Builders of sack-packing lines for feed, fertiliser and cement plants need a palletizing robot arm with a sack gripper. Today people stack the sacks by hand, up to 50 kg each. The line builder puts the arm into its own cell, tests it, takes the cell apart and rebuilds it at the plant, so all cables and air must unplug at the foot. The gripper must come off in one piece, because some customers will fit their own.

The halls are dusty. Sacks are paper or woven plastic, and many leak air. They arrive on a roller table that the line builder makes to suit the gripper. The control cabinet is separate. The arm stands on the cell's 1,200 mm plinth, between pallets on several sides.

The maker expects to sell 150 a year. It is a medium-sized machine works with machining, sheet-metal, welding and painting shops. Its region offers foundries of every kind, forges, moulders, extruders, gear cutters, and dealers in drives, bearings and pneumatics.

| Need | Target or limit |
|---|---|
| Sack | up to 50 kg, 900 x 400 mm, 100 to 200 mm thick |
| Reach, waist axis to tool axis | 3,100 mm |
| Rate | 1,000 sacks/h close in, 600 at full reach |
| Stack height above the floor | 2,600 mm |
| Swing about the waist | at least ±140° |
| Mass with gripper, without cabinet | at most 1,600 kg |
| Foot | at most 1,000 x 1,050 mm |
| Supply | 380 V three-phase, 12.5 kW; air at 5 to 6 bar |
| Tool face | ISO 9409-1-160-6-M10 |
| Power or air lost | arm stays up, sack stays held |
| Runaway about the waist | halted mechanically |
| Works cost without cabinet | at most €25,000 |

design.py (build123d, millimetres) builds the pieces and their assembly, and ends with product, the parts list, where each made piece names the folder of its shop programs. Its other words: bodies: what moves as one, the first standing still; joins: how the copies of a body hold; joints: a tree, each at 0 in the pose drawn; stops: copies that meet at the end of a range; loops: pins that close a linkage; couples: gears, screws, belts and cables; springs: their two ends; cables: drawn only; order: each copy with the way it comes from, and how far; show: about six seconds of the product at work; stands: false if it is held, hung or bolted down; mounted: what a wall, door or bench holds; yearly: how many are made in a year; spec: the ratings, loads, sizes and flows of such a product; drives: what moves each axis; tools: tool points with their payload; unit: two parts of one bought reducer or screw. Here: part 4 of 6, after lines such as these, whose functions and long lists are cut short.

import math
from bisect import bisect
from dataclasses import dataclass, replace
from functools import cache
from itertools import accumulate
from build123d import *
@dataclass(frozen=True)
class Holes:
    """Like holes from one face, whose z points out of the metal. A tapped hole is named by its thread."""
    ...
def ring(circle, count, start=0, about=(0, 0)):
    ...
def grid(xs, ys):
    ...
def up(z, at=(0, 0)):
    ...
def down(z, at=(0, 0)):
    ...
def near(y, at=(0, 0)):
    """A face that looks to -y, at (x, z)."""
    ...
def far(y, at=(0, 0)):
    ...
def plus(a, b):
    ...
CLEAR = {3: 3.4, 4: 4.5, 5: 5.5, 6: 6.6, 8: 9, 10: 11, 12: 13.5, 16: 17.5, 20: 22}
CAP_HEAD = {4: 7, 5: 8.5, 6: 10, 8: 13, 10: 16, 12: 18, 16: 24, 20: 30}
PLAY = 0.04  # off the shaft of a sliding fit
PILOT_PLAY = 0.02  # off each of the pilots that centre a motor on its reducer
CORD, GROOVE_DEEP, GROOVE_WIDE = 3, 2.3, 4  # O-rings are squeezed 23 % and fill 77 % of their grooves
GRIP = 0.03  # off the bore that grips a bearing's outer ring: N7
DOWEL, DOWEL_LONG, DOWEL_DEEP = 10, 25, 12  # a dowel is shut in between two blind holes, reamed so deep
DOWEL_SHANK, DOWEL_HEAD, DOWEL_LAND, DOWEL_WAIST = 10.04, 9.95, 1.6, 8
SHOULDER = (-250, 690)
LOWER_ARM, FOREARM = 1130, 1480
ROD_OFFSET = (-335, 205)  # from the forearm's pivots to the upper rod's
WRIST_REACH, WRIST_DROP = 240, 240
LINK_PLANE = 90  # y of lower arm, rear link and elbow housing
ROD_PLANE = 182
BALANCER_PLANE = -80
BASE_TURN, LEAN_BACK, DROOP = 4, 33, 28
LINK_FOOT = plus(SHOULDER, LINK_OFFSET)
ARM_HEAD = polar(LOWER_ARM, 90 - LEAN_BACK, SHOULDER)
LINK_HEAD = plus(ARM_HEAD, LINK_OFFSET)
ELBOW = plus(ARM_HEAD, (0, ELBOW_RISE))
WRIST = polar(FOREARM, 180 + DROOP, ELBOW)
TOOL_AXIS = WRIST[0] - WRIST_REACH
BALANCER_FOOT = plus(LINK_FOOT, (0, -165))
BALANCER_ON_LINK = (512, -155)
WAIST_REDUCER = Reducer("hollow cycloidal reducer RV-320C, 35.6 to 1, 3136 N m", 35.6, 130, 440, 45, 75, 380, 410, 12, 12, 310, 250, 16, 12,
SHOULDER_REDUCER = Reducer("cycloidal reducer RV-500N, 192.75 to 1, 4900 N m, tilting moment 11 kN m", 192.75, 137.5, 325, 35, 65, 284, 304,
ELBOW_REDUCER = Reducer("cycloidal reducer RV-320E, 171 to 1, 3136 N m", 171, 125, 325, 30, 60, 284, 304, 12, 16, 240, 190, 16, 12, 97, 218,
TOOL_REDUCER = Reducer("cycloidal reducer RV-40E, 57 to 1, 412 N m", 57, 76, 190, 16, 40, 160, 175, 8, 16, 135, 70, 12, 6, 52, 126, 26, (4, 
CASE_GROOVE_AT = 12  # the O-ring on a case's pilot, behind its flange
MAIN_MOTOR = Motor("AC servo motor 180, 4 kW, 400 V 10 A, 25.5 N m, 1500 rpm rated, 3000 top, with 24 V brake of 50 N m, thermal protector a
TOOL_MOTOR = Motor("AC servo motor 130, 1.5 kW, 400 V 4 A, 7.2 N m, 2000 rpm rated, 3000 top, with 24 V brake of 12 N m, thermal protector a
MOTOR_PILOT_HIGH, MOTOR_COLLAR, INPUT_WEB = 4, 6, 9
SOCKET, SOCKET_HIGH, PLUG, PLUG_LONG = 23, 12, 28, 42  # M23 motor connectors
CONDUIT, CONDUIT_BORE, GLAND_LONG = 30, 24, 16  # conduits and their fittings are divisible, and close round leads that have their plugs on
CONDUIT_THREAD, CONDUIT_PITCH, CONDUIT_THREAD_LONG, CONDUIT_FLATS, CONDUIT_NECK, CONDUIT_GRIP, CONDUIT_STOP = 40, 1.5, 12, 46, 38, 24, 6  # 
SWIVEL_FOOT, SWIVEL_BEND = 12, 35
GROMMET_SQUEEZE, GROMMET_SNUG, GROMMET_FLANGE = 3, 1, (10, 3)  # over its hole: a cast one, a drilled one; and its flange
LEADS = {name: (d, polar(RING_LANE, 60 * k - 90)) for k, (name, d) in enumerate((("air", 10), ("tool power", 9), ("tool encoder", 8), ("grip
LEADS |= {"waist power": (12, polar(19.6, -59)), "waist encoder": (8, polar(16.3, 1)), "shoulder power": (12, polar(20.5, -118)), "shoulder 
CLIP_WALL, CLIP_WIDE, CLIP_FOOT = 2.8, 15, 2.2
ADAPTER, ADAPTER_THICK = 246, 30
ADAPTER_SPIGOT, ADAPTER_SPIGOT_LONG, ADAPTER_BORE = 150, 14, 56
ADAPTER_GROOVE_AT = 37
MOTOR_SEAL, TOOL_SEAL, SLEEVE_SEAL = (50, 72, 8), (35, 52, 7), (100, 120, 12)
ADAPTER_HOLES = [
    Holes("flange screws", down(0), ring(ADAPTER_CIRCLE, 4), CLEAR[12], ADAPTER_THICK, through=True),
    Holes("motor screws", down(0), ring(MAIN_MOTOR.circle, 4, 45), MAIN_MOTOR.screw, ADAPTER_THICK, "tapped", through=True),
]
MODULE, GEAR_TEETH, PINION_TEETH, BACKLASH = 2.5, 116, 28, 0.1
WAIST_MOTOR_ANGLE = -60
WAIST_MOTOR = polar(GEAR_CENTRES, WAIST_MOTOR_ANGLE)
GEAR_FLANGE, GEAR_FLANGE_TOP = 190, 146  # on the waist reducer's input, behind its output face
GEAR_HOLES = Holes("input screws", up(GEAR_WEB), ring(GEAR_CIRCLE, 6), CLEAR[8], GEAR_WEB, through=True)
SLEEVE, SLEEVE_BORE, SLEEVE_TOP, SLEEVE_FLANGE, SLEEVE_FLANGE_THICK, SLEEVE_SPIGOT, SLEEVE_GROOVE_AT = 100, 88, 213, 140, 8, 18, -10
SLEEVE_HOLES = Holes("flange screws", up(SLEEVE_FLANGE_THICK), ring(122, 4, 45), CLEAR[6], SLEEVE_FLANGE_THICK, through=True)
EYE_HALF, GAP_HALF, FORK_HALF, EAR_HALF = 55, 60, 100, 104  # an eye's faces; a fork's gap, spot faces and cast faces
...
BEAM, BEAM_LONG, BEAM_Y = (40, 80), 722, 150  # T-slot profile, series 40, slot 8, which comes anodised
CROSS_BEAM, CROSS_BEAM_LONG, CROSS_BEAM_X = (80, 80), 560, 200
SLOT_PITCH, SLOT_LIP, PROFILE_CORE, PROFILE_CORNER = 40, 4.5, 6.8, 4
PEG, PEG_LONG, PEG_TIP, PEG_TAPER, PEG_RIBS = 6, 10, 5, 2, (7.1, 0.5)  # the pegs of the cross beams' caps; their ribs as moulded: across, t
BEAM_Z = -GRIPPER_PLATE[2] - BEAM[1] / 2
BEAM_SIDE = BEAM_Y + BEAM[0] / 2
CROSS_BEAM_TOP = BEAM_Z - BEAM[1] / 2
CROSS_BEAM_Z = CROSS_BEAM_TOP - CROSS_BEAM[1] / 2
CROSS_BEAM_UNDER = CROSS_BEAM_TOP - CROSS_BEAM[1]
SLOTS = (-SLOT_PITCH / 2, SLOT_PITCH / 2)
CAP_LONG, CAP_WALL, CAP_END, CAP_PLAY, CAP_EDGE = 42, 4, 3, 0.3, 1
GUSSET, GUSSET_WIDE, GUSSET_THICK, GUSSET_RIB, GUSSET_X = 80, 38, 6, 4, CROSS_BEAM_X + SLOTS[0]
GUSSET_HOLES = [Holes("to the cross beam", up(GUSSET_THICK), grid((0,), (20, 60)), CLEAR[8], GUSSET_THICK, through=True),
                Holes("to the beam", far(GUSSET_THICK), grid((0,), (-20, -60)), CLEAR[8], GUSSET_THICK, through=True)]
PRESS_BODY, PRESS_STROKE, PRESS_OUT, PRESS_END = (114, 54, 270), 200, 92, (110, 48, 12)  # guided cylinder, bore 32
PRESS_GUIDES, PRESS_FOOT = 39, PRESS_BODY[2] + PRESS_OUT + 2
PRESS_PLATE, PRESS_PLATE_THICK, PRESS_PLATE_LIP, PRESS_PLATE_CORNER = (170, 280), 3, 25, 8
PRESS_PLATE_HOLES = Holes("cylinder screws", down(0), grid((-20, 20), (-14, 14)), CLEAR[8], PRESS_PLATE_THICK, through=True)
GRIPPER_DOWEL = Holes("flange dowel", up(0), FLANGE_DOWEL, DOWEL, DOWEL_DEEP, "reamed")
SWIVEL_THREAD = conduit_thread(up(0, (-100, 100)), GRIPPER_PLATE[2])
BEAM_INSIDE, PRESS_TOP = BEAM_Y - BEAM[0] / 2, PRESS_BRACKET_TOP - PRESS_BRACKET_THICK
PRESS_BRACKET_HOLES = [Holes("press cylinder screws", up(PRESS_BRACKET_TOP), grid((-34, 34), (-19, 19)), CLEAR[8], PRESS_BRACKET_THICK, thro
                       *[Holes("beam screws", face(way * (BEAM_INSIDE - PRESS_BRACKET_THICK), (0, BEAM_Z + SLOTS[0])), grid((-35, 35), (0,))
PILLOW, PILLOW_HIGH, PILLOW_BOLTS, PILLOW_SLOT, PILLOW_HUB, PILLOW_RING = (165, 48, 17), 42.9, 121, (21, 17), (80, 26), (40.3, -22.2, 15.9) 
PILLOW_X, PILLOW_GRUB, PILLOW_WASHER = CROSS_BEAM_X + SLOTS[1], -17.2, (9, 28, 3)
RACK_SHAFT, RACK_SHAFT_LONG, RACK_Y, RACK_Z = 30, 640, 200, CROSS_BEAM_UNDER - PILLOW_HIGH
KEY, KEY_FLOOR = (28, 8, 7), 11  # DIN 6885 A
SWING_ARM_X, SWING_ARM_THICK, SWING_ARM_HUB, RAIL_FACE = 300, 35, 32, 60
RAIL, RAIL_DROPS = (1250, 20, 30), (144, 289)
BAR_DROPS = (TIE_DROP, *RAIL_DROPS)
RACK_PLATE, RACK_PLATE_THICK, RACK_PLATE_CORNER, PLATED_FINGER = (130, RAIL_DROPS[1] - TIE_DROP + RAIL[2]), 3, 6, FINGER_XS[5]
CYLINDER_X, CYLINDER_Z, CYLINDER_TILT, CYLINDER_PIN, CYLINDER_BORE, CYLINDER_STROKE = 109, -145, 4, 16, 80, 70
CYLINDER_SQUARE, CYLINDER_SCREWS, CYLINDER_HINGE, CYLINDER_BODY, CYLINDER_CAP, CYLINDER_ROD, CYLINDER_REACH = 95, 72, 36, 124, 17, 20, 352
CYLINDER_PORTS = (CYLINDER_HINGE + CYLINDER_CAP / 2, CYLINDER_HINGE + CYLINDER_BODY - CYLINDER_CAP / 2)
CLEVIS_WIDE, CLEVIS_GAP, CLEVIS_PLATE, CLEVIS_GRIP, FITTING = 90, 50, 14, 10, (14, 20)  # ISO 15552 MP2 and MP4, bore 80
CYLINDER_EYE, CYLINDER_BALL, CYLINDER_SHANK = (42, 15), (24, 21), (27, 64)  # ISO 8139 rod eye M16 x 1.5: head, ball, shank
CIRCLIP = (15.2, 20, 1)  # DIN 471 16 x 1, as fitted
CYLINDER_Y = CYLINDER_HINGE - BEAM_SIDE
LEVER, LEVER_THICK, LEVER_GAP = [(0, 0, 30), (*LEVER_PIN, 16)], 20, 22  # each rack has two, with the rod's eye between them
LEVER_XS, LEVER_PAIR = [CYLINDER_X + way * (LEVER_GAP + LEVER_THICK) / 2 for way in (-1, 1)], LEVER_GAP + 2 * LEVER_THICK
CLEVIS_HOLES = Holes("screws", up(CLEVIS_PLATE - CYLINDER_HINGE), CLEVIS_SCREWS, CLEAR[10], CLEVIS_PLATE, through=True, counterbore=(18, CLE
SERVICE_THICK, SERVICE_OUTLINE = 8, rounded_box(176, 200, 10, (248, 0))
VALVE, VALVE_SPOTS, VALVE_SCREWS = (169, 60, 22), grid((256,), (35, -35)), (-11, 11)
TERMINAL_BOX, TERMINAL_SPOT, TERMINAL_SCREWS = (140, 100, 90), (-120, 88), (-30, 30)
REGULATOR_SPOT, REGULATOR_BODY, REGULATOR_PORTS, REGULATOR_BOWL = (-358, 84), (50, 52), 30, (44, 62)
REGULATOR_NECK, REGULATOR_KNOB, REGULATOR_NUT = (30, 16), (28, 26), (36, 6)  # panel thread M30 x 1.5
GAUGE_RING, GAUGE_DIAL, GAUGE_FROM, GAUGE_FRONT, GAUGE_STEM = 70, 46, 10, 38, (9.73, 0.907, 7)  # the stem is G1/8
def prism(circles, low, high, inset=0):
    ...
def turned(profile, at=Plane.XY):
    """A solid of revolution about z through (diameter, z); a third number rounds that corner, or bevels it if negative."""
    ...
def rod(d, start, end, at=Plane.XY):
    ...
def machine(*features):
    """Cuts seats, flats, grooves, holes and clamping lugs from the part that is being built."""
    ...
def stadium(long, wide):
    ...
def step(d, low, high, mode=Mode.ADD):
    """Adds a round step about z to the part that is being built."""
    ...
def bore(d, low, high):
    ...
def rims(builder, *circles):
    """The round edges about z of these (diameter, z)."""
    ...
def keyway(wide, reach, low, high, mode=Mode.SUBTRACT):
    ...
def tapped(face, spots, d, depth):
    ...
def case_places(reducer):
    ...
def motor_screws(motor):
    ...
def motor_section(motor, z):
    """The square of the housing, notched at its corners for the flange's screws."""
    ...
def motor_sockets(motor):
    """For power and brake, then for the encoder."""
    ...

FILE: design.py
def make_stator(motor):
    with BuildPart() as stator:
        with BuildSketch():
            Rectangle(motor.square, motor.square)
            Circle(motor.circle / 2 + 1.25 * motor.screw, mode=Mode.INTERSECT)
        extrude(amount=-motor.flange)
        extrude(motor_section(motor, -motor.stator_end), motor.stator_end - motor.flange)
        step(motor.pilot - PILOT_PLAY, 0, MOTOR_PILOT_HIGH)
        bore(motor.shaft + 6.1, -motor.flange, MOTOR_PILOT_HIGH)
        bore(motor.square * 0.55 + 1, -motor.stator_end, -motor.flange)
        machine(motor_screws(motor))
    return stator.part

def make_rotor(motor):
    with BuildPart() as rotor:
        step(motor.shaft + 6, -motor.brake_end, MOTOR_COLLAR)
        step(motor.square * 0.55, 0.1 - motor.stator_end, -motor.flange - 0.1)
        step(10, -motor.brake_end - 20, -motor.brake_end)
        step(motor.shaft, MOTOR_COLLAR, motor.shaft_long)
        chamfer(rims(rotor, (motor.shaft, motor.shaft_long)), 1)
        keyway(*motor.key, MOTOR_COLLAR + 6, motor.shaft_long - 5, Mode.ADD)
        bore(motor.end_screw, motor.shaft_long - 2.25 * motor.end_screw, motor.shaft_long)
    return rotor.part


def make_brake(motor):
    with BuildPart() as brake:
        extrude(motor_section(motor, -motor.brake_end), motor.brake_end - motor.stator_end)
        bore(motor.shaft + 6.1, -motor.brake_end, -motor.stator_end)
        add([rod(SOCKET, 0, SOCKET_HIGH, face) for face in motor_sockets(motor)])
    return brake.part


def make_encoder(motor):
    with BuildPart() as encoder:
        step(motor.square / 2, -motor.encoder_end, -motor.brake_end)
        fillet(rims(encoder, (motor.square / 2, -motor.encoder_end)), 6)
        bore(10.1, -motor.brake_end - 21, -motor.brake_end)
        bore(motor.shaft + 8, -motor.brake_end - 1, -motor.brake_end)
    return encoder.part


# ---------------------------------------------------------------- bought: the balancer, and bearings and seals

def make_cup(bearing):
    _, outside, _, _, wide, _, _, _, apex, _ = bearing
    slope = 2 * math.tan(math.radians(RACEWAY))
    return turned([(0.1 - apex * slope, 0), (outside, 0, 1.5), (outside, wide), (0.1 + (wide - apex) * slope, wide)])


def make_cone(bearing):
    """The inner ring with its rollers."""
    inside, _, total, wide, _, roller, count, lean, apex, middle = bearing
    half = math.radians(RACEWAY - lean)
    low, high, long = total - 0.87 * wide, total - 0.19 * wide, 0.68 * wide
    small, large = (2 * (z - apex) * math.tan(math.radians(lean) - half) + 0.2 for z in (low, high))
    with BuildPart() as cone:
        add(turned([(inside, total - wide), (small + 0.24 * roller, total - wide), (small + 0.24 * roller, low), (small, low), (large, high),
                    (large + 0.7 * roller, high), (large + 0.7 * roller, total), (inside, total, 1.5)]))
        with Locations(*[Rot(0, 0, 360 * k / count) * Pos(0, 0, apex) * Rot(0, lean, 0) * Pos(0, 0, middle) for k in range(count)]):
            Cone((middle - long / 2) * math.tan(half), (middle + long / 2) * math.tan(half), long)
    return cone.part


def make_lock_nut(thread, flats, high):
    """ISO 7040, with its nylon collar."""
    with BuildPart() as nut:
        add(make_nut(thread, flats, high))
        add(make_ring(thread, 0.9 * flats, 0.3 * thread).moved(Pos(0, 0, high)))
    return nut.part


def make_lip_seal(shaft, outside, wide):
    """Its back lies on z = 0, and its lip points up."""
    case = outside - 0.26 * (outside - shaft)
    return turned([(shaft + 0.44 * wide, 0), (outside - 1, 0), (outside, 0.1 * wide), (outside, wide), (case, wide), (case, 0.28 * wide), (shaft + 0.6 * wide, 0.28 * wide),
                   (shaft + 0.6 * wide, 0.95 * wide), (shaft + 0.46 * wide, 0.95 * wide), (shaft, 0.72 * wide), (shaft + 0.41 * wide, 0.28 * wide)])


def make_ring(inside, outside, wide, edge=0):
    with BuildPart() as part:
        step(outside, 0, wide)
        bore(inside, 0, wide)
        if edge:
            chamfer(part.edges().filter_by(GeomType.CIRCLE), edge)
    return part.part


def make_plug_cap(hole, rim):
    """A soft plug that holds by two barbed ribs."""
    ribs = [point for z in (-3, -6) for point in ((hole, z), (hole + 0.8, z), (hole, z - 2))]
    return turned([(0, 1), (rim, 1, 0.8), (rim, 0), (hole, 0), *ribs, (hole - 5, -8), (hole - 5, -1), (0, -1)])


def make_o_ring(middle):
    """As fitted: on a spigot it is stretched by 2 to 3 %, so that it lies tight in its groove."""
    return Torus(middle / 2, CORD / 2)


def make_buffer(d, long, stud=BUFFER_STUD):
    with BuildPart() as buffer:
        step(d, 0, long)
        fillet(rims(buffer, (d, long)), 4)
        step(stud[0], -stud[1], 0)
    return buffer.part


def make_grommet(hole, long, *ways, flanged=True, squeeze=GROMMET_SQUEEZE):
    """Split, and larger than the hole that it is pushed into; it grips what passes its ways, each (diameter, place)."""
    with BuildPart() as grommet:
        step(hole + squeeze, -long, 0)
        chamfer(rims(grommet, (hole + squeeze, -long)), squeeze / 2)
        if flanged:
            step(hole + GROMMET_FLANGE[0], 0, GROMMET_FLANGE[1])
        add([rod(d, -long, GROMMET_FLANGE[1], up(0, at)) for d, at in ways], mode=Mode.SUBTRACT)
    return grommet.part


def make_harness_clip(bundle, screw):
    """Band and rubber lining are drawn as one"""
    with BuildPart() as clip:
        with BuildSketch(Plane.XZ):
            Rectangle(screw + CLIP_WIDE / 2, CLIP_FOOT, align=(Align.MAX, Align.MIN))
            with Locations((0, bundle / 2 + CLIP_WALL)):
                Circle(bundle / 2 + CLIP_WALL)
                Circle(bundle / 2, mode=Mode.SUBTRACT)
        extrude(amount=CLIP_WIDE / 2, both=True)
        machine(Holes("screw", up(CLIP_FOOT), [(-screw, 0)], CLEAR[6], CLIP_FOOT, through=True))
    return clip.part


def make_conduit_fitting():
    """Its ribs lock into the conduit's corrugations, which are left out"""
    with BuildPart() as fitting:
        step(CONDUIT_THREAD, -CONDUIT_THREAD_LONG, 0)
        add(make_nut(CONDUIT_BORE, CONDUIT_FLATS, CONDUIT_STOP))
        step(CONDUIT_NECK, CONDUIT_STOP, CONDUIT_STOP + CONDUIT_GRIP)
        chamfer(rims(fitting, (CONDUIT_NECK, CONDUIT_STOP + CONDUIT_GRIP)), 2)
        bore(CONDUIT_BORE, -CONDUIT_THREAD_LONG, CONDUIT_STOP)
        bore(CONDUIT, CONDUIT_STOP, CONDUIT_STOP + CONDUIT_GRIP)
    return fitting.part


SWIVEL_MOUTH = Plane.YZ.offset(SWIVEL_BEND).shift_origin((SWIVEL_BEND, 0, SWIVEL_FOOT + SWIVEL_BEND))


def make_conduit_swivel():
    """The elbow turns on its threaded foot and trails the conduit; the two are drawn as one"""
    with BuildPart() as swivel:
        with BuildSketch(Plane.XY.offset(SWIVEL_FOOT)):
            Circle(CONDUIT_NECK / 2)
            Circle(CONDUIT_BORE / 2, mode=Mode.SUBTRACT)
        revolve(axis=Axis((SWIVEL_BEND, 0, SWIVEL_FOOT), (0, 1, 0)), revolution_arc=90)
        add(make_nut(CONDUIT_BORE, CONDUIT_FLATS, SWIVEL_FOOT))
        add(make_ring(CONDUIT_BORE, CONDUIT_THREAD, CONDUIT_THREAD_LONG).moved(Pos(0, 0, -CONDUIT_THREAD_LONG)))
        add(make_ring(CONDUIT, CONDUIT_NECK, CONDUIT_GRIP).moved(SWIVEL_MOUTH.location))
    return swivel.part


def make_gas_rod():
    with BuildPart() as piston:
        step(BALANCER_STUD, BALANCER_EYE_LONG - GAS_STUD_LONG, BALANCER_EYE_LONG)
        step(GAS_PLATE, BALANCER_EYE_LONG, GAS_PLATE_END)
        step(CUFF_SEAT, GAS_PLATE_END, BELLOWS_FROM - CUFF_BEAD)
        step(GAS_BARREL, BELLOWS_FROM - CUFF_BEAD, BELLOWS_FROM)
        step(GAS_ROD, GAS_PLATE_END, GAS_PISTON[0])
        step(GAS_BORE - 0.1, *GAS_PISTON)
        chamfer(rims(piston, (GAS_PLATE, BALANCER_EYE_LONG)), 2)
    return piston.part


def make_gas_barrel():
    with BuildPart() as barrel:
        step(GAS_BARREL, GAS_BARREL_FROM, GAS_BARREL_FROM + CUFF_BEAD)
        step(CUFF_SEAT, GAS_BARREL_FROM + CUFF_BEAD, GAS_BARREL_FROM + CUFF_BEAD + CUFF_LONG)
        step(GAS_BARREL, GAS_BARREL_FROM + CUFF_BEAD + CUFF_LONG, GAS_END - GAS_NOSE_LONG)
        step(GAS_NOSE, GAS_END - GAS_NOSE_LONG, GAS_END)
        step(BALANCER_STUD, GAS_END, GAS_END + GAS_STUD_LONG)
        chamfer(rims(barrel, (GAS_BARREL, GAS_END - GAS_NOSE_LONG)), 3)
        bore(GAS_ROD + 0.1, GAS_BARREL_FROM, GAS_PISTON[0])
        bore(GAS_BORE, GAS_PISTON[0] - GAS_TRAVEL[1], GAS_PISTON[1] - GAS_TRAVEL[0])
    return barrel.part


def make_bellows():
    pitch = (GAS_BARREL_FROM - BELLOWS_FROM) / BELLOWS_FOLDS / 2
    folds = [(BELLOWS_CREST if k % 2 else BELLOWS_ROOT, BELLOWS_FROM + k * pitch) for k in range(2 * BELLOWS_FOLDS + 1)]
    return turned(folds + [(d - 5, z) for d, z in folds[::-1]])


def make_bellows_clip():
    """The worm-drive band and the bellows' cuff under it are drawn as one"""
    with BuildPart() as clip:
        step(CUFF, 0, CUFF_LONG)
        with Locations((-CUFF / 2 - 3, 0, CUFF_LONG / 2)):
            Cylinder(CUFF_SCREW[0] / 2, CUFF_SCREW[1], rotation=(90, 0, 0))
        bore(CUFF_SEAT, 0, CUFF_LONG)
    return clip.part


# ---------------------------------------------------------------- bought: connectors and boxes

def make_plug(thread, outside, long):
    with BuildPart() as plug:
        step(outside, 0, 0.45 * long)
        step(outside - 4, 0.45 * long, long)
        chamfer(rims(plug, (outside - 4, long)), 2)
        bore(thread, 0, SOCKET_HIGH)
    return plug.part


def make_bulkhead(thread, coding=0):
    """A socket or air coupling through a wall, whose outer face is z = 0."""
    with BuildPart() as socket:
        step(thread + 8, 0, 4)
        step(thread, -14, 24)
        bore(thread - 8, 10, 24)
        if coding:
            with Locations(*[Rot(0, 0, angle) * Pos(thread / 2 - 4, 0, 17) for angle in (0, coding)]):
                Box(4, SOCKET_KEY, 14)
    return socket.part


def make_earth_lug():
    end = EARTH_LONG - EARTH_PALM / 2
    with BuildPart() as lug:
        with BuildSketch():
            Circle(EARTH_PALM / 2)
            with Locations((EARTH_PALM / 4, 0)):
                Rectangle(EARTH_PALM / 2 + 0.2, EARTH_PALM)
            Circle(EARTH_HOLE / 2, mode=Mode.SUBTRACT)
        extrude(amount=EARTH_THICK)
        with BuildSketch(Plane.YZ.offset(EARTH_PALM / 2)), Locations((0, EARTH_THICK / 2)):
            RectangleRounded(EARTH_PALM, EARTH_THICK, 0.2 * EARTH_THICK)
        with BuildSketch(Plane.YZ.offset(end - EARTH_BARREL)), Locations((0, EARTH_TUBE / 2)):
            RectangleRounded(EARTH_TUBE, EARTH_TUBE, EARTH_TUBE / 2 - 0.02)
        loft()
        barrel = Plane((end, 0, EARTH_TUBE / 2), z_dir=(1, 0, 0))
        add(rod(EARTH_TUBE, -EARTH_BARREL, 0, barrel))
        add(rod(EARTH_BORE, -EARTH_BARREL, 0, barrel), mode=Mode.SUBTRACT)
        with Locations((end - EARTH_BARREL + 1.3, 0, EARTH_TUBE)):
            Cylinder(0.8, EARTH_TUBE, mode=Mode.SUBTRACT)  # shows that the wire is home
    return lug.part


def make_nut(thread, flats, high):
    with BuildPart() as nut:
        with BuildSketch():
            RegularPolygon(flats / 2, 6, major_radius=False)
            Circle(thread / 2, mode=Mode.SUBTRACT)
        extrude(amount=high)
    return nut.part


JUNCTION_THREADS = tapped(down(0), ring(JUNCTION_SCREWS, 2), 6, 15)
JUNCTION_WAY_OUT = conduit_thread(Plane((25, 0, JUNCTION_BOX[2]), z_dir=(0.6, 0, 0.8)).offset(GLAND_LONG), CONDUIT_THREAD_LONG)
TERMINAL_THREADS = tapped(down(0), grid(TERMINAL_SCREWS, (0,)), 6, 14)
# The glands in the terminal box's two ends: each one's end, its place there, and its lead's diameter
TERMINAL_LEADS = {"air": (-1, -4, 30, 10), "gripper signal": (-1, 22, 68, 7), "near switches": (-1, -22, 68, 4), "press switches": (1, -26, 30, 4), "far switches": (1, -26, 52, 4),
                  "rack coil 1": (1, 12, 30, 5), "press coil 1": (1, 34, 30, 5), "rack air": (1, 12, 52, 8), "rack coil 2": (1, 34, 52, 5), "press air": (1, 12, 74, 8), "press coil 2": (1, 34, 74, 5)}
TERMINAL_GLANDS = {name: Plane((end * TERMINAL_BOX[0] / 2, y, z), z_dir=(end, 0, 0)) for name, (end, y, z, _) in TERMINAL_LEADS.items()}


def make_box(size, threads, glands, root=GLAND_LONG):
    """A die-cast box with its lid; each gland is (face, outside, bore), and reaches root behind its face."""
    with BuildPart() as box:
        Box(*size, align=(Align.CENTER, Align.CENTER, Align.MIN))
        fillet(box.edges().filter_by(Axis.Z), 6)
        add([rod(outside, -root, GLAND_LONG, face) for face, outside, _ in glands])
        with Locations((0, 0, 18)):
            Box(size[0] - 8, size[1] - 8, size[2] - 22, align=(Align.CENTER, Align.CENTER, Align.MIN), mode=Mode.SUBTRACT)
        add([rod(inside, -root - 4, GLAND_LONG, face) for face, _, inside in glands], mode=Mode.SUBTRACT)
        machine(threads)
    return box.part


def make_junction_box():
    """Four leads pass through it unbroken, from the lug into the conduit; both of its ways pass a plug beside a lead."""
    with BuildPart() as box:
        add(make_box(JUNCTION_BOX, JUNCTION_THREADS, [(JUNCTION_WAY_OUT.face.offset(-GLAND_LONG), CONDUIT_THREAD + 12, CONDUIT_THREAD)], 24))
        bore(JUNCTION_WAY, 0, 20)
    return box.part


def make_terminal_box():
    return make_box(TERMINAL_BOX, TERMINAL_THREADS, [(face, 16, TERMINAL_LEADS[name][3]) for name, face in TERMINAL_GLANDS.items()])


def make_grease_nipple(pipe=0):
    """DIN 71412 A, M10 x 1; with pipe, on an extension of that length."""
    with BuildPart() as nipple:
        step(10, -5.5, pipe + 0.5)
        with BuildSketch(Plane.XY.offset(pipe)):
            RegularPolygon(5.5 if not pipe else 9, 6, major_radius=False)
        extrude(amount=3 if not pipe else -16)
        add(turned([(0, 0), (5, 0), (4.5, 6), (6.5, 8), (3.5, 10.5), (0, 10.5)], up(pipe)))
        if pipe:
            step(GREASE_TUBE + 2, -GREASE_PIPE_STEM, 0)
    return nipple.part


def make_tube_fitting():
    """M10 x 1 taper, which seals in its thread; the grease tube ends in it."""
    with BuildPart() as fitting:
        step(10, -8, 1)
        add(make_nut(GREASE_TUBE, 12, 5).moved(Pos(0, 0, 1)))
        bore(GREASE_TUBE, -8, 1)
    return fitting.part


# ---------------------------------------------------------------- bought: gripper

def make_slot_nut():
    with BuildPart() as nut:
        with BuildSketch(Plane.YZ):
            half = [(3.9, 1.2), (3.9, 0), (6.75, 0), (6.75, -4), (4.35, -6.4)]
            Polygon(*half[::-1], *[(-y, z) for y, z in half], align=None)
        extrude(amount=11, both=True)
        bore(8, -7, 2)
    return nut.part


def make_gusset():
    with BuildPart() as gusset:
        with BuildSketch(Plane.YZ):
            Polygon((0, 0), (GUSSET, 0), (GUSSET, GUSSET_THICK), (GUSSET_THICK, GUSSET), (0, GUSSET), align=None)
        extrude(amount=GUSSET_WIDE / 2, both=True)
        with Locations((0, GUSSET_THICK, GUSSET_THICK)):
            Box(GUSSET_WIDE - 2 * GUSSET_RIB, GUSSET, GUSSET, align=(Align.CENTER, Align.MIN, Align.MIN), mode=Mode.SUBTRACT)
        machine(*GUSSET_HOLES)
    return gusset.part


def make_end_cap():
    """Its pegs have room in the profile's cores, and hold by four crush ribs each, which are drawn as fitted"""
    fitted = PROFILE_CORE + GRIP
    with BuildPart() as peg:
        with BuildSketch():
            Circle(PEG / 2)
            for turn in (0, 90):
                Rectangle(*PEG_RIBS, rotation=turn)
        extrude(amount=-PEG_LONG)
        add(turned([(0, 0), (fitted, 0), (fitted, PEG_TAPER - PEG_LONG), (PEG_TIP, -PEG_LONG), (0, -PEG_LONG)]), mode=Mode.INTERSECT)
    with BuildPart() as cap:
        with BuildSketch():
            RectangleRounded(*CROSS_BEAM, PROFILE_CORNER)
        extrude(amount=CAP_END)
        with Locations(*grid(SLOTS, SLOTS)):
            add(peg.part)
    return cap.part


def make_pillow_block():
    """Its shaft lies along z; its foot is at +x."""
    (long, wide, thick), (hub, hub_wide) = PILLOW, PILLOW_HUB
    with BuildPart() as block:
        with BuildSketch(Plane.YZ.offset(PILLOW_HIGH)):
            RectangleRounded(long, wide, 11)
            with Locations((-PILLOW_BOLTS / 2, 0), (PILLOW_BOLTS / 2, 0)):
                SlotOverall(*PILLOW_SLOT, mode=Mode.SUBTRACT)
        extrude(amount=-thick)
        with BuildSketch():
            Circle(hub / 2)
            Polygon((0, hub / 2), (0, -hub / 2), (PILLOW_HIGH - 5, -0.56 * hub), (PILLOW_HIGH - 5, 0.56 * hub), align=None)
        extrude(amount=hub_wide / 2, both=True)
        bore(PILLOW_RING[0] + 0.1, -wide, wide)
        for way in (1, -1):
            bore(52, way * 9.5, way * wide)
        bore(PILLOW_RING[0] + 6.1, -6.05, 6.05)
    return block.part


PILLOW_THREAD = tapped(Plane((-PILLOW_RING[0] / 2, 0, PILLOW_GRUB), z_dir=(-1, 0, 0)), [(0, 0)], 6, 6)


def make_pillow_ring():
    with BuildPart() as inner:
        step(*PILLOW_RING)
        step(PILLOW_RING[0] + 6, -6, 6)  # the balls
        bore(RACK_SHAFT, *PILLOW_RING[1:])
        machine(PILLOW_THREAD)
    return inner.part


def make_key():
    with BuildPart() as key:
        with BuildSketch(Plane.YZ.offset(KEY_FLOOR)):
            SlotOverall(*KEY[:2], rotation=90)
        extrude(amount=KEY[2])
    return key.part


def hinge_lug(wide, foot):
    """A lug about the cylinder's pin, from a plate at z = foot."""
    with BuildPart(mode=Mode.PRIVATE) as lug:
        Cylinder(CYLINDER_PIN, wide, rotation=(0, 90, 0))
        with Locations((0, 0, foot / 2)):
            Box(wide, 2 * CYLINDER_PIN, abs(foot))
        Cylinder(CYLINDER_PIN / 2, wide, rotation=(0, 90, 0), mode=Mode.SUBTRACT)
        with BuildSketch(Plane.XY.offset(foot)):
            RectangleRounded(CYLINDER_SQUARE, CYLINDER_SQUARE, 8)
        extrude(amount=-math.copysign(CLEVIS_PLATE, foot))
    return lug.part


def make_clevis_bracket():
    with BuildPart() as bracket:
        add(hinge_lug(CLEVIS_WIDE, -CYLINDER_HINGE))
        Box(CLEVIS_GAP, CYLINDER_SQUARE, 2 * (CYLINDER_HINGE - CLEVIS_PLATE), mode=Mode.SUBTRACT)
        machine(CLEVIS_HOLES)
    return bracket.part


def make_cylinder_barrel():
    front = CYLINDER_HINGE + CYLINDER_BODY
    with BuildPart() as barrel:
        add(hinge_lug(CLEVIS_GAP - 0.2, CYLINDER_HINGE))
        for start, long, square in ((CYLINDER_HINGE, CYLINDER_CAP, CYLINDER_SQUARE), (CYLINDER_HINGE, CYLINDER_BODY, CYLINDER_SQUARE - 3), (front - CYLINDER_CAP, CYLINDER_CAP, CYLINDER_SQUARE)):
            with BuildSketch(Plane.XY.offset(start)):
                RectangleRounded(square, square, 8)
            extrude(amount=long)
        bore(CYLINDER_BORE, CYLINDER_HINGE + CYLINDER_CAP, front - CYLINDER_CAP)
        bore(CYLINDER_ROD + 0.1, front - CYLINDER_CAP, front)
        add([rod(FITTING[0], 0, FITTING[1], far(CYLINDER_SQUARE / 2, (0, z))) for z in CYLINDER_PORTS])
    return barrel.part


def make_cylinder_rod():
    shoulder = CYLINDER_HINGE + CYLINDER_BODY - CYLINDER_CAP
    with BuildPart() as piston:
        step(CYLINDER_BORE - 0.1, CYLINDER_HINGE + CYLINDER_CAP + CYLINDER_STROKE, shoulder)
        step(CYLINDER_ROD, shoulder, CYLINDER_REACH - CYLINDER_SHANK[1])
        step(CYLINDER_SHANK[0], CYLINDER_REACH - CYLINDER_SHANK[1] - 8, CYLINDER_REACH - 40)  # with its lock nut
        step(CYLINDER_EYE[1] - 1, CYLINDER_REACH - 40, CYLINDER_REACH - CYLINDER_PIN)
        with Locations((0, 0, CYLINDER_REACH)):
            for d, wide in (CYLINDER_EYE, CYLINDER_BALL):
                Cylinder(d / 2, wide, rotation=(0, 90, 0))
            Cylinder(CYLINDER_PIN / 2, LEVER_GAP, rotation=(0, 90, 0), mode=Mode.SUBTRACT)
    return piston.part


def make_clevis_pin(grip):
    with BuildPart() as pin:
        step(CYLINDER_PIN + 6, -grip / 2 - 3, -grip / 2)
        step(CYLINDER_PIN - PLAY, -grip / 2, grip / 2 + 0.1)
        step(CIRCLIP[0], grip / 2 + 0.1, grip / 2 + 1.2)
        step(CYLINDER_PIN - PLAY, grip / 2 + 1.2, grip / 2 + 4)
        chamfer(rims(pin, (CYLINDER_PIN, grip / 2 + 4)), 1)
    return pin.part


def make_circlip():
    with BuildPart() as clip:
        add(make_ring(*CIRCLIP))
        keyway(3.3, CIRCLIP[1], 0, CIRCLIP[2])
    return clip.part


PRESS_THREADS = [tapped(down(0), PRESS_BRACKET_HOLES[0].spots, 8, 17), tapped(up(PRESS_FOOT + PRESS_END[2]), PRESS_PLATE_HOLES.spots, 8, PRESS_END[2])]
PRESS_PORTS = [far(PRESS_BODY[1] / 2, (0, z)) for z in (PRESS_BODY[2] - 75, PRESS_BODY[2] - 30)]


def make_press_cylinder():
    with BuildPart() as body:
        with BuildSketch():
            RectangleRounded(*PRESS_BODY[:2], 4)
        extrude(amount=PRESS_BODY[2])
        add([rod(20.1, 18, PRESS_BODY[2], up(0, (x, 0))) for x in (-PRESS_GUIDES, PRESS_GUIDES)], mode=Mode.SUBTRACT)
        bore(32, 20, 35 + PRESS_STROKE)
        bore(16.1, 20, PRESS_BODY[2])
        add([rod(FITTING[0], 0, FITTING[1], face) for face in PRESS_PORTS])
        machine(PRESS_THREADS[0])
    return body.part


def make_press_rods():
    with BuildPart() as rods:
        with BuildSketch(Plane.XY.offset(PRESS_FOOT)):
            RectangleRounded(*PRESS_END[:2], 4)
        extrude(amount=PRESS_END[2])
        add([rod(d, 20 + PRESS_OUT, PRESS_FOOT, up(0, (x, 0))) for x, d in ((-PRESS_GUIDES, 20), (0, 16), (PRESS_GUIDES, 20))])
        step(31.9, 20 + PRESS_OUT, 35 + PRESS_OUT)
        machine(PRESS_THREADS[1])
    return rods.part


VALVE_PORTS = [up(VALVE[2], at) for at in ((-12.5, -19), (12.5, -19), (0, 19))]  # to the cylinders, and the supply
PORT, PORT_PITCH, PORT_DEEP = 13.16, 1.337, 11  # G1/4
PUSH_IN_THREAD, PUSH_IN_HEXAGON, PUSH_IN_BODY, PUSH_IN_COLLAR = 7, (16, 5.5), (13.8, 18.5), 2.5
AIR_TUBE, AIR_TUBE_STOP, ORIFICE = 8, 2.5, 6
TWIN_APART, TWIN_HIGH = 16, 36


def make_valve():
    with BuildPart() as valve:
        for long, wide in ((VALVE[0], 30), (66, VALVE[1])):
            Box(long, wide, VALVE[2], align=(Align.CENTER, Align.CENTER, Align.MIN))
        with Locations(*grid(VALVE_SCREWS, (0,))):
            Hole(2.15)
        add([rod(PORT, -PORT_DEEP, 0, face) for face in VALVE_PORTS], mode=Mode.SUBTRACT)
    return valve.part


def make_fitting():
    """Push-in, G1/4 for 8 mm tube."""
    (flats, high), (body, top) = PUSH_IN_HEXAGON, PUSH_IN_BODY
    with BuildPart() as fitting:
        step(body, 0, top)
        chamfer(rims(fitting, (body, top)), 0.6)
        add(make_nut(ORIFICE, flats, high))
        step(PORT, -PUSH_IN_THREAD, 0)
        chamfer(rims(fitting, (PORT, -PUSH_IN_THREAD)), 0.6 * PORT_PITCH)
        bore(ORIFICE, -PUSH_IN_THREAD, top)
        bore(AIR_TUBE + 0.2, AIR_TUBE_STOP, top)
        bore(AIR_TUBE + 2, top - 6, top)
    return fitting.part


def make_fitting_collar():
    """Pressed, it lets the tube go."""
    top = PUSH_IN_BODY[1]
    with BuildPart() as collar:
        step(AIR_TUBE + 1.9, top - 4.5, top + PUSH_IN_COLLAR)
        step(AIR_TUBE + 4, top + 1.1, top + PUSH_IN_COLLAR)
        chamfer(rims(collar, (AIR_TUBE + 4, top + PUSH_IN_COLLAR)), 0.3)
        bore(AIR_TUBE + 0.2, top - 4.5, top + PUSH_IN_COLLAR)
    return collar.part


def make_twin_fitting():
    body, top = PUSH_IN_BODY
    with BuildPart() as fitting:
        add(make_fitting())
        add(Rot(0, 0, 90) * prism(stadium(TWIN_APART + body, body), top - 4, TWIN_HIGH))
        add([rod(ORIFICE, top, TWIN_HIGH, up(0, (0, way * TWIN_APART / 2))) for way in (-1, 1)], mode=Mode.SUBTRACT)
        add(Rot(0, 0, 90) * prism(stadium(TWIN_APART + ORIFICE, ORIFICE), top - 1, top + 3), mode=Mode.SUBTRACT)
        bore(ORIFICE, 0, top)
    return fitting.part


REGULATOR_INLET = near(-22, (-REGULATOR_BODY[0] / 2 - 12, REGULATOR_PORTS))
REGULATOR_OUTLET = Plane((REGULATOR_BODY[0] / 2 + 20, 0, REGULATOR_PORTS), z_dir=(1, 0, 0))
GAUGE_PORT = far(REGULATOR_BODY[0] / 2, (0, REGULATOR_PORTS))


def make_regulator():
    """Its neck and knob point to -z, and its filter's bowl to +z."""
    (square, high), (bowl, deep), (neck, neck_long), (knob, knob_long) = REGULATOR_BODY, REGULATOR_BOWL, REGULATOR_NECK, REGULATOR_KNOB
    with BuildPart() as regulator:
        with BuildSketch():
            RectangleRounded(square, square, 6)
        extrude(amount=high)
        step(neck, -neck_long, 0)
        add(turned([(0, -neck_long), (knob, -neck_long), (knob, -neck_long - knob_long, 3), (0, -neck_long - knob_long)]))
        add(turned([(0, high), (bowl, high), (bowl - 4, high + deep, 12), (12, high + deep), (12, high + deep + 10), (0, high + deep + 10)]))
        add([rod(16, -square - 40, 0, REGULATOR_OUTLET), rod(15, -22, 0, REGULATOR_INLET)])
        add([rod(LEADS["air"][0], -12, 0, face) for face in (REGULATOR_INLET, REGULATOR_OUTLET)], mode=Mode.SUBTRACT)
        add(rod(GAUGE_STEM[0], -GAUGE_STEM[2] - 3, 0, GAUGE_PORT), mode=Mode.SUBTRACT)
    return regulator.part


def make_gauge():
    stem, _, long = GAUGE_STEM
    with BuildPart() as gauge:
        add(make_nut(stem, 14, GAUGE_FROM))
        step(stem, -long, GAUGE_FROM)
        add(turned([(0, GAUGE_FROM), (GAUGE_RING, GAUGE_FROM, 4), (GAUGE_RING, GAUGE_FRONT, 5), (GAUGE_DIAL, GAUGE_FRONT), (GAUGE_DIAL, GAUGE_FRONT - 6), (0, GAUGE_FRONT - 6)]))
        add(make_gauge_dial(), mode=Mode.SUBTRACT)
    return gauge.part


def make_gauge_dial():
    """The gauge's face, behind the lip of its rubber guard."""
    with BuildPart() as dial:
        step(GAUGE_DIAL + 8, GAUGE_FRONT - 6, GAUGE_FRONT - 3)
    return dial.part


# ---------------------------------------------------------------- bought: screws

@cache
def make_screw(d, long, head="cap"):
    """ISO 4762 cap, ISO 7380 button, ISO 7045 pan, ISO 10642 countersunk or ISO 4026 set screw."""
    tip = [(0, -long), (d - 1.2, -long), (d, 0.6 - long)]
    if head == "countersunk":
        top, profile = 0, [(d, -0.62 * d), (2.24 * d, 0), (0, 0)]
    elif head == "set":
        top, profile = 0, [(d, 0), (0, 0)]
    else:
        wide, top, edge = {"cap": (CAP_HEAD.get(d), d, 0.1 * d), "button": (1.75 * d, 0.55 * d, 0.45 * d), "pan": (5.6, 2.4, 1)}[head]
        profile = [(d, 0), (wide, 0), (wide, top, edge), (0, top)]
    with BuildPart() as screw:
        add(turned(tip + profile))
        with BuildSketch(Plane.XY.offset(top)):
            RegularPolygon({"cap": 0.42, "set": 0.25}.get(head, 0.31) * d, 6, major_radius=False)
        extrude(amount=-(0.55 if head == "cap" else 0.33) * d, mode=Mode.SUBTRACT)
    return screw.part


def make_dowel():
    """A diamond pin: the pilot beside it centres the joint, so its head bears only across the radius, on two lands."""
    with BuildPart() as dowel:
        step(DOWEL_SHANK, 0, DOWEL_LONG)
        chamfer(dowel.edges().filter_by(GeomType.CIRCLE), 1)
        with BuildSketch(up(DOWEL_LONG / 2)):
            half = [(DOWEL_LAND / 2, -DOWEL / 2), (DOWEL_WAIST / 2, 0), (DOWEL_LAND / 2, DOWEL / 2)]
            Polygon(*half, *[(-x, -y) for x, y in half], align=None)
            Circle(DOWEL_HEAD / 2, mode=Mode.INTERSECT)
        head = extrude(amount=DOWEL_LONG / 2, mode=Mode.PRIVATE)
        add(rod(DOWEL_SHANK + 1, 0, DOWEL_LONG / 2) + head, mode=Mode.INTERSECT)
    return dowel.part


# ---------------------------------------------------------------- where everything lies

def link_at(pivot, angle, y):
    return near(y, pivot).location * Rot(0, 0, angle)


def on(frames, *features, lift=0):
    """The places of these holes or planes, in one frame or in several."""
    return [frame * place for frame in (frames if isinstance(frames, list) else [frames]) for feature in features
            for place in (feature.places(lift - (feature.counterbore or (0, 0))[1]) if isinstance(feature, Holes) else [feature.offset(lift).location])]


BASE_AT = Rot(0, 0, BASE_TURN)
TURRET_AT = Location()
ARM_AT = link_at(SHOULDER, 90 - LEAN_BACK, LINK_PLANE)
LINK_AT = link_at(LINK_FOOT, 90 - LEAN_BACK, LINK_PLANE)
ELBOW_AT = link_at(ELBOW, 0, LINK_PLANE)
FOREARM_AT = link_at(ELBOW, 180 + DROOP, 0)
ROD_AT = link_at(plus(ELBOW, ROD_OFFSET), 180 + DROOP, ROD_PLANE)
BALANCER_AT = link_at(BALANCER_FOOT, BALANCER_ANGLE, BALANCER_PLANE)
GAS_AT = BALANCER_AT * Rot(0, 90, 0)
WRIST_AT = Pos(TOOL_AXIS, 0, WRIST[1])
GRIPPER_AT = WRIST_AT * Pos(0, 0, -WRIST_DROP)
BOX_AT = BASE_AT * Pos(0, 0, DUCT_TOP + GASKET_SET)
EARTH_STACK = [BASE_AT * Pos(*EARTH_AT, z) for z in accumulate((DUCT_TOP, EARTH_NUT[2], EARTH_THICK, EARTH_WASHER[2], EARTH_SPRING[2]))]

ZERO_BLOCK_AT = BASE_AT * Rot(0, 0, ZERO_ANGLE) * Pos(0, 0, ZERO_SEAT)
FLOOR_COVER_AT = BASE_AT * Pos(0, 0, FOOT_UNDER - FLOOR_COVER_THICK)
HOOD_AT = near(CHEEK_FRONT).location
ARM_COVER_AT = ARM_AT * down(ARM_COVER_SEAT).location
FOREARM_COVER_AT = FOREARM_AT * Pos(0, 0, FOREARM_COVER_SEAT)
JUNCTION_AT = ELBOW_AT * Pos(*BOX_LUG_AT, LUG_FRONT) * Rot(0, 0, BOX_LUG_ANGLE)

AXES = ("Waist", "Shoulder", "Elbow", "Tool")
SOCKETS = ("Cabinet socket", "Waist socket", "Signal socket")
REDUCERS = [WAIST_REDUCER, SHOULDER_REDUCER, ELBOW_REDUCER, TOOL_REDUCER]
CASES = [down(WAIST_FACE).location, far(0, SHOULDER).location, ELBOW_AT * up(ELBOW_OUTPUT).location, WRIST_AT * down(TOOL_OUTPUT).location]
CARRIERS = [BASE_AT * down(WAIST_FACE).location, ARM_AT * down(ARM_OUTPUT).location, FOREARM_AT * up(FOREARM_OUTPUT).location, GRIPPER_AT * down(FLANGE_OUTPUT).location]
MOTORS = [down(WAIST_MOTOR_SEAT + ADAPTER_THICK, WAIST_MOTOR).location * Rot(0, 0, 180), far(SHOULDER_MOTOR_SEAT - ADAPTER_THICK, SHOULDER).location,
          ELBOW_AT * up(ELBOW_MOTOR_SEAT - ADAPTER_THICK).location * Rot(0, 0, 180), WRIST_AT * down(TOOL_MOTOR_SEAT).location]
MAIN_MOTORS = MOTORS[:3]
GEAR_AT = Pos(0, 0, WAIST_FACE + GEAR_FLANGE_TOP) * Rot(0, 0, WAIST_MOTOR_ANGLE)
WAIST_ROTOR_AT = MOTORS[0] * Rot(0, 0, 180 / PINION_TEETH - WAIST_MOTOR_ANGLE)

# Foot and head of the rear link, head of the lower arm, wrist; each has a near and a far side
PIVOTS = [(LINK_FOOT, LINK_PLANE), (LINK_HEAD, LINK_PLANE), (ARM_HEAD, LINK_PLANE), (WRIST, 0)]
PIVOT_SIDES = [face(y, at).location for at, y in PIVOTS for face in (near, far)]
ROD_ENDS = [plus(ELBOW, ROD_OFFSET), plus(WRIST, ROD_OFFSET)]
ROD_EYES = on(ROD_AT, up(0), up(0, (FOREARM, 0)))
ROD_PINS = [far(BRACKET_FACE, at).location for at in ROD_ENDS]
ROD_SIDES = [face(ROD_PLANE, at).location for at in ROD_ENDS for face in (near, far)]
BALANCER_ENDS = [near(BALANCER_BOSS_FACE, BALANCER_FOOT).location, LINK_AT * up(LINK_BOSS_FACE, BALANCER_ON_LINK).location]
WASHERS = [WAIST_ROTOR_AT * Pos(0, 0, MAIN_MOTOR.shaft_long + 1), *[near(BRACKET_FACE - BRACKET_THICK, at).location for at in ROD_ENDS], *on(BALANCER_ENDS, up(BALANCER_COLLAR_LONG + BALANCER_BEARING[2]))]
ROD_CAPS = on(ROD_SIDES[1::2], up(ROD_JOURNAL / 2))
SUNK = (WASHER_SINK - 2.24 * PIN_SCREW) / 2

# The gripper's far half, then its near half
HALVES = [GRIPPER_AT, GRIPPER_AT * Rot(0, 0, 180)]
RACKS = on(HALVES, Plane((0, RACK_Y, RACK_Z), x_dir=(0, 0, 1), z_dir=(-1, 0, 0)))
CLEVISES = on(HALVES, far(CYLINDER_Y, (CYLINDER_X, CYLINDER_Z)))
CYLINDERS = [clevis * Rot(CYLINDER_TILT, 0, 0) for clevis in CLEVISES]
HANGERS = on(HALVES, near(-BEAM_SIDE, (CYLINDER_X, CYLINDER_Z)))
BEAMS = on(HALVES, up(BEAM_Z, (0, BEAM_Y)))
CROSS_BEAMS = on(HALVES, Plane((CROSS_BEAM_X, 0, CROSS_BEAM_Z), x_dir=(0, 1, 0), z_dir=(0, 0, 1)))
GUSSETS = on(HALVES, *[up(CROSS_BEAM_TOP, (x, BEAM_SIDE)) for x in (-GUSSET_X, GUSSET_X)])
PILLOWS = [rack * Rot(turn, 0, 0) * Pos(0, 0, -PILLOW_X) for rack in RACKS for turn in (0, 180)]
PILLOW_FEET = Holes("bolts", Plane((PILLOW_HIGH - PILLOW[2], 0, 0), x_dir=(0, 1, 0), z_dir=(-1, 0, 0)), grid((-PILLOW_BOLTS / 2, PILLOW_BOLTS / 2), (0,)), PILLOW_SLOT[1], PILLOW[2])
SWING_ARMS = on(RACKS, up(-SWING_ARM_X), up(SWING_ARM_X), lift=-SWING_ARM_THICK / 2)
LEVERS = on(RACKS, *[up(-x - LEVER_THICK / 2) for x in LEVER_XS])
BARS = on(HALVES, *[up(RACK_Z - drop, (0, RACK_Y + RAIL_FACE + RAIL[1] / 2)) for drop in BAR_DROPS])
RAILS = [bar for bar in BARS if bar not in BARS[::3]]
RACK_PLATES = on(HALVES, far(RACK_Y + RAIL_FACE + RAIL[1], (0, RACK_Z)), near(RACK_Y + RAIL_FACE + RAIL[1] + RACK_PLATE_THICK, (0, RACK_Z)).rotated((0, 180, 0)))
SERVICE_AT = GRIPPER_AT * down(CROSS_BEAM_UNDER).location
VALVES = on(SERVICE_AT, *[up(SERVICE_THICK, at) for at in VALVE_SPOTS])
TERMINAL_AT = SERVICE_AT * Pos(*TERMINAL_SPOT, SERVICE_THICK)
REGULATOR_AT = SERVICE_AT * Pos(*REGULATOR_SPOT, SERVICE_THICK)
SWIVEL_AT = GRIPPER_AT * SWIVEL_THREAD.face.location * Rot(0, 0, 65)
PRESS_AT = GRIPPER_AT * down(PRESS_TOP).location * Rot(0, 0, 180)
PRESS_PLATE_AT = GRIPPER_AT * Pos(0, 0, PRESS_TOP - PRESS_FOOT - PRESS_END[2] - PRESS_PLATE_THICK)
CLEVIS_PINS = [cylinder * Pos(0, 0, z) * Rot(0, 90, 0) for z in (0, CYLINDER_REACH) for cylinder in CYLINDERS]


def nuts(frames, *holes, turn=0):
    """Slot nuts behind these holes, under the lips of their slots."""
    return [place * Rot(0, 0, turn) for frame in frames for each in holes for place in on(frame, each, lift=-each.depth - SLOT_LIP)]


PLACES = {
    "Fork pocket": on(BASE_AT, *[up(FOOT_PADS, (sx * POCKET_AT[0], sy * POCKET_AT[1])).rotated((0, 0, 90 * sx)) for sx, sy in grid((-1, 1), (-1, 1))]),
    "Pocket screw": on(BASE_AT, *[up(FOOT_PADS + POCKET_GRIP, at) for at in POCKET_FEET]),
    "Stop block screw": on(BASE_AT, STOP_HOLES[0]),
    "Zero block screw": on(ZERO_BLOCK_AT, ZERO_HOLES[0]),
    "Floor cover screw": on(FLOOR_COVER_AT, FLOOR_COVER_HOLES),
    "Sleeve screw": on(BASE_AT * Pos(0, 0, WAIST_FACE), SLEEVE_HOLES),
    "Tray screw": on(BOX_AT, TRAY_HOLES[0]),
    "Earth stud": [EARTH_STACK[0] * Pos(0, 0, EARTH_STUD_LONG - EARTH_STUD_DEEP)],
    "Earth nut": EARTH_STACK[::4],
    "Earth lug": [EARTH_STACK[1] * Rot(0, 0, 160)],
    "Earth washer": [EARTH_STACK[2]],
    "Earth spring washer": [EARTH_STACK[3]],
    "Connector hood screw": on(BOX_AT, BOX_HOLES),
    "Hood tape": on(BOX_AT, *[up(0, (0, y)) for y, _ in TRAY_LINE[1:3]]),
    "Standoff": on(BOX_AT, TRAY_HOLES[1], lift=-BOX_SHEET),
    "Board screw": on(BOX_AT, TRAY_HOLES[1], lift=BOARD_LIFT + BOARD[2] - BOX_SHEET),
    **{name: on(BOX_AT, holes) for name, holes in zip(SOCKETS, TRAY_PORT_HOLES)},
    "Socket nut": [place * Rot(180, 0, 0) for place in on(BOX_AT, *TRAY_PORT_HOLES, lift=-BOX_SHEET)],
    "Waist case screw": on(CASES[0], case_places(WAIST_REDUCER)),
    "Shoulder case screw": on(CASES[1], case_places(SHOULDER_REDUCER)),
    "Elbow case screw": on(CASES[2], case_places(ELBOW_REDUCER)),
    "Tool case screw": on(CASES[3], case_places(TOOL_REDUCER)),
    "Waist output screw": on(BASE_AT, BASE_HOLES[0]),
    "Shoulder output screw": on(ARM_AT, ARM_HOLES[0]),
    "Hub ring": on(FOREARM_AT, FOREARM_HOLES[0].face),
    "Elbow output screw": on(FOREARM_AT, FOREARM_HOLES[0], lift=HUB_RING[2]),
    "Tool output screw": on(GRIPPER_AT, FLANGE_HOLES[0]),
    "Dowel": [carrier * Pos(reducer.dowel_at, 0, -DOWEL_LONG / 2) for carrier, reducer in zip(CARRIERS, REDUCERS)] + on(GRIPPER_AT, GRIPPER_DOWEL, lift=-DOWEL_LONG / 2),
    "Gear screw": on(GEAR_AT, GEAR_HOLES),
    "Motor adapter": MAIN_MOTORS,
    "Motor stator": MAIN_MOTORS,
    "Motor rotor": [WAIST_ROTOR_AT, *MAIN_MOTORS[1:]],
    "Motor brake": MAIN_MOTORS,
    "Motor encoder": MAIN_MOTORS,
    "Motor plug": on(MAIN_MOTORS, *motor_sockets(MAIN_MOTOR)) + on(MOTORS[3], *motor_sockets(TOOL_MOTOR)),
    "Motor seal": on(MAIN_MOTORS, up(ADAPTER_THICK + ADAPTER_SPIGOT_LONG - MOTOR_SEAL[2] - 1)),
    "Adapter O-ring": on(MAIN_MOTORS, up(ADAPTER_GROOVE_AT)),
    "Adapter screw": on(MAIN_MOTORS, ADAPTER_HOLES[0]),
    "Motor screw": on(MAIN_MOTORS, motor_screws(MAIN_MOTOR)),
    "Tool motor screw": on(MOTORS[3], motor_screws(TOOL_MOTOR)),
    "Input gear screw": on(MAIN_MOTORS[1:], up(MAIN_MOTOR.shaft_long + 1 + INPUT_WEB)),
    "Grease nipple": on(BASE_AT, WAIST_NIPPLE) + on(ARM_AT, *ARM_PORTS) + on(LINK_AT, LINK_PORT) + on(ELBOW_AT, TAIL_PORT) + on(FOREARM_AT, *FOREARM_PORTS) + on(ROD_EYES, ROD_EYE_PORT) + on(GRIPPER_AT, FLANGE_PORT),
    "Grease plug": on(TURRET_AT, WAIST_OUTLET, SHOULDER_OUTLET, lift=-1.5) + on(ELBOW_AT, ELBOW_OUTLET, lift=-1.5) + on(WRIST_AT, WRIST_OUTLET, lift=-1.5),
    "Tube fitting": on(TURRET_AT, WAIST_INLET[1]) + on(BASE_AT, WAIST_FEED) + [on(BASE_AT, WAIST_NIPPLE, lift=-WAIST_NIPPLE.depth)[0] * Rot(180, 0, 0)] + on(WRIST_AT, BREATHER),
    "Sleeve O-ring": on(BASE_AT, up(WAIST_FACE + SLEEVE_GROOVE_AT)),
    "Carrier O-ring": on(CARRIERS[:3], up(GROOVE_DEEP / 2)),
    "Flange O-ring": on(CARRIERS[3], up(GROOVE_DEEP / 2)),
    **{f"{axis} O-ring": on(case, down(-reducer.seat - CASE_GROOVE_AT)) for axis, case, reducer in zip(AXES, CASES, REDUCERS)},
    "Cable hood screw": on(HOOD_AT, HOOD_HOLES),
    "Arm cover screw": on(ARM_COVER_AT, ARM_COVER_HOLES),
    "Forearm cover screw": on(FOREARM_COVER_AT, FOREARM_COVER_HOLES),
    "Blind plug": on(FOREARM_COVER_AT, COVER_PEEP) + on(FOREARM_AT, HUB_PEEP),
    "Wrist cover screw": on(WRIST_AT, COVER_HOLES[0]),
    "Conduit fitting": on(WRIST_AT, *COVER_WAYS) + on(JUNCTION_AT, JUNCTION_WAY_OUT),
    "Lead entry": on(BOX_AT, TRAY_HOLES[3]),
    "Lead grommet": on(TURRET_AT, *[near(CHEEK_FRONT, window[:2]) for window in (NEAR_WINDOW, HOOD_WINDOW)]),
    "Junction grommet": on(ELBOW_AT, down(LUG_BACK, BOX_LUG_AT)),
    "Harness clip": on(ELBOW_AT, CLIP_THREAD.face),
    "Clip screw": on(ELBOW_AT, CLIP_THREAD, lift=CLIP_FOOT),
    "Trunk clip": on(BASE_AT, DUCT_CLIP_AT) + on(TURRET_AT, TOWER_CLIP_AT),
    "Trunk clip screw": on(BASE_AT, DUCT_CLIP_THREAD, lift=CLIP_FOOT) + on(TURRET_AT, TOWER_CLIP_THREAD, lift=CLIP_FOOT),
    "Hand hole grommet": on(TURRET_AT, far(LINK_PLANE + EAR_HALF, HAND_HOLE[:2])),
    "Tower buffer": on(TURRET_AT, TOWER_BUFFER_AT),
    "Arm buffer": on(ARM_AT, near(ARM_PAD_FACE)),
    "Upper buffer": on(FOREARM_AT, UPPER_THREAD),
    "Lower buffer": on(FOREARM_AT, LOWER_THREAD),
    "Tower grommet": on(TURRET_AT, far(LINK_PLANE + EAR_HALF, FAR_WINDOW[:2])),
    "Arm grommet": on(ARM_COVER_AT, up(ARM_COVER_THICK)) + on(ARM_AT, down(ARM_WINDOW_FACE, ARM_WINDOW[:2])),
    "Bracket screw": on(ELBOW_AT, ROD_LUG_HOLES),
    "Junction box screw": on(ELBOW_AT, BOX_LUG_HOLES),
    "Trunnion shim": on(PIVOT_SIDES, up(FORK_HALF)),
    "Trunnion": on(PIVOT_SIDES, up(TRUNNION_FACE)),
    "Trunnion cap": on(PIVOT_SIDES, up(TRUNNION_FACE + TRUNNION_THICK)),
    "Pivot spacer": PIVOT_SIDES[1::2],
    "Pivot cup": on(PIVOT_SIDES, up(PIVOT_SHOULDER)),
    "Pivot cone": on(PIVOT_SIDES, up(PIVOT_SHOULDER)),
    "Pivot seal": on(PIVOT_SIDES, up(EYE_HALF - SEAL_SETBACK - PIVOT_SEAL[2])),
    "Tie bolt": on(PIVOT_SIDES[::2], up(TRUNNION_FACE + TRUNNION_THICK - TRUNNION_RECESS_DEEP)),
    "Tie nut": on(PIVOT_SIDES[1::2], up(TRUNNION_FACE + TRUNNION_THICK - TRUNNION_RECESS_DEEP)),
    "Rod eye": ROD_EYES,
    "Rod pin": ROD_PINS,
    "Rod pin screw": on(ROD_PINS, ROD_PIN_HOLES),
    "Rod cup": on(ROD_SIDES, up(ROD_SHOULDER)),
    "Rod cone": on(ROD_SIDES, up(ROD_SHOULDER)),
    "Rod seal": on(ROD_SIDES, up(ROD_EYE_HALF - SEAL_SETBACK - ROD_SEAL[2])),
    "Rod spacer": ROD_SIDES[1::2],
    "Rod cap": ROD_CAPS,
    "Rod cap screw": on(ROD_CAPS, up(ROD_CAP_NECK + WASHER_THICK - SUNK)),
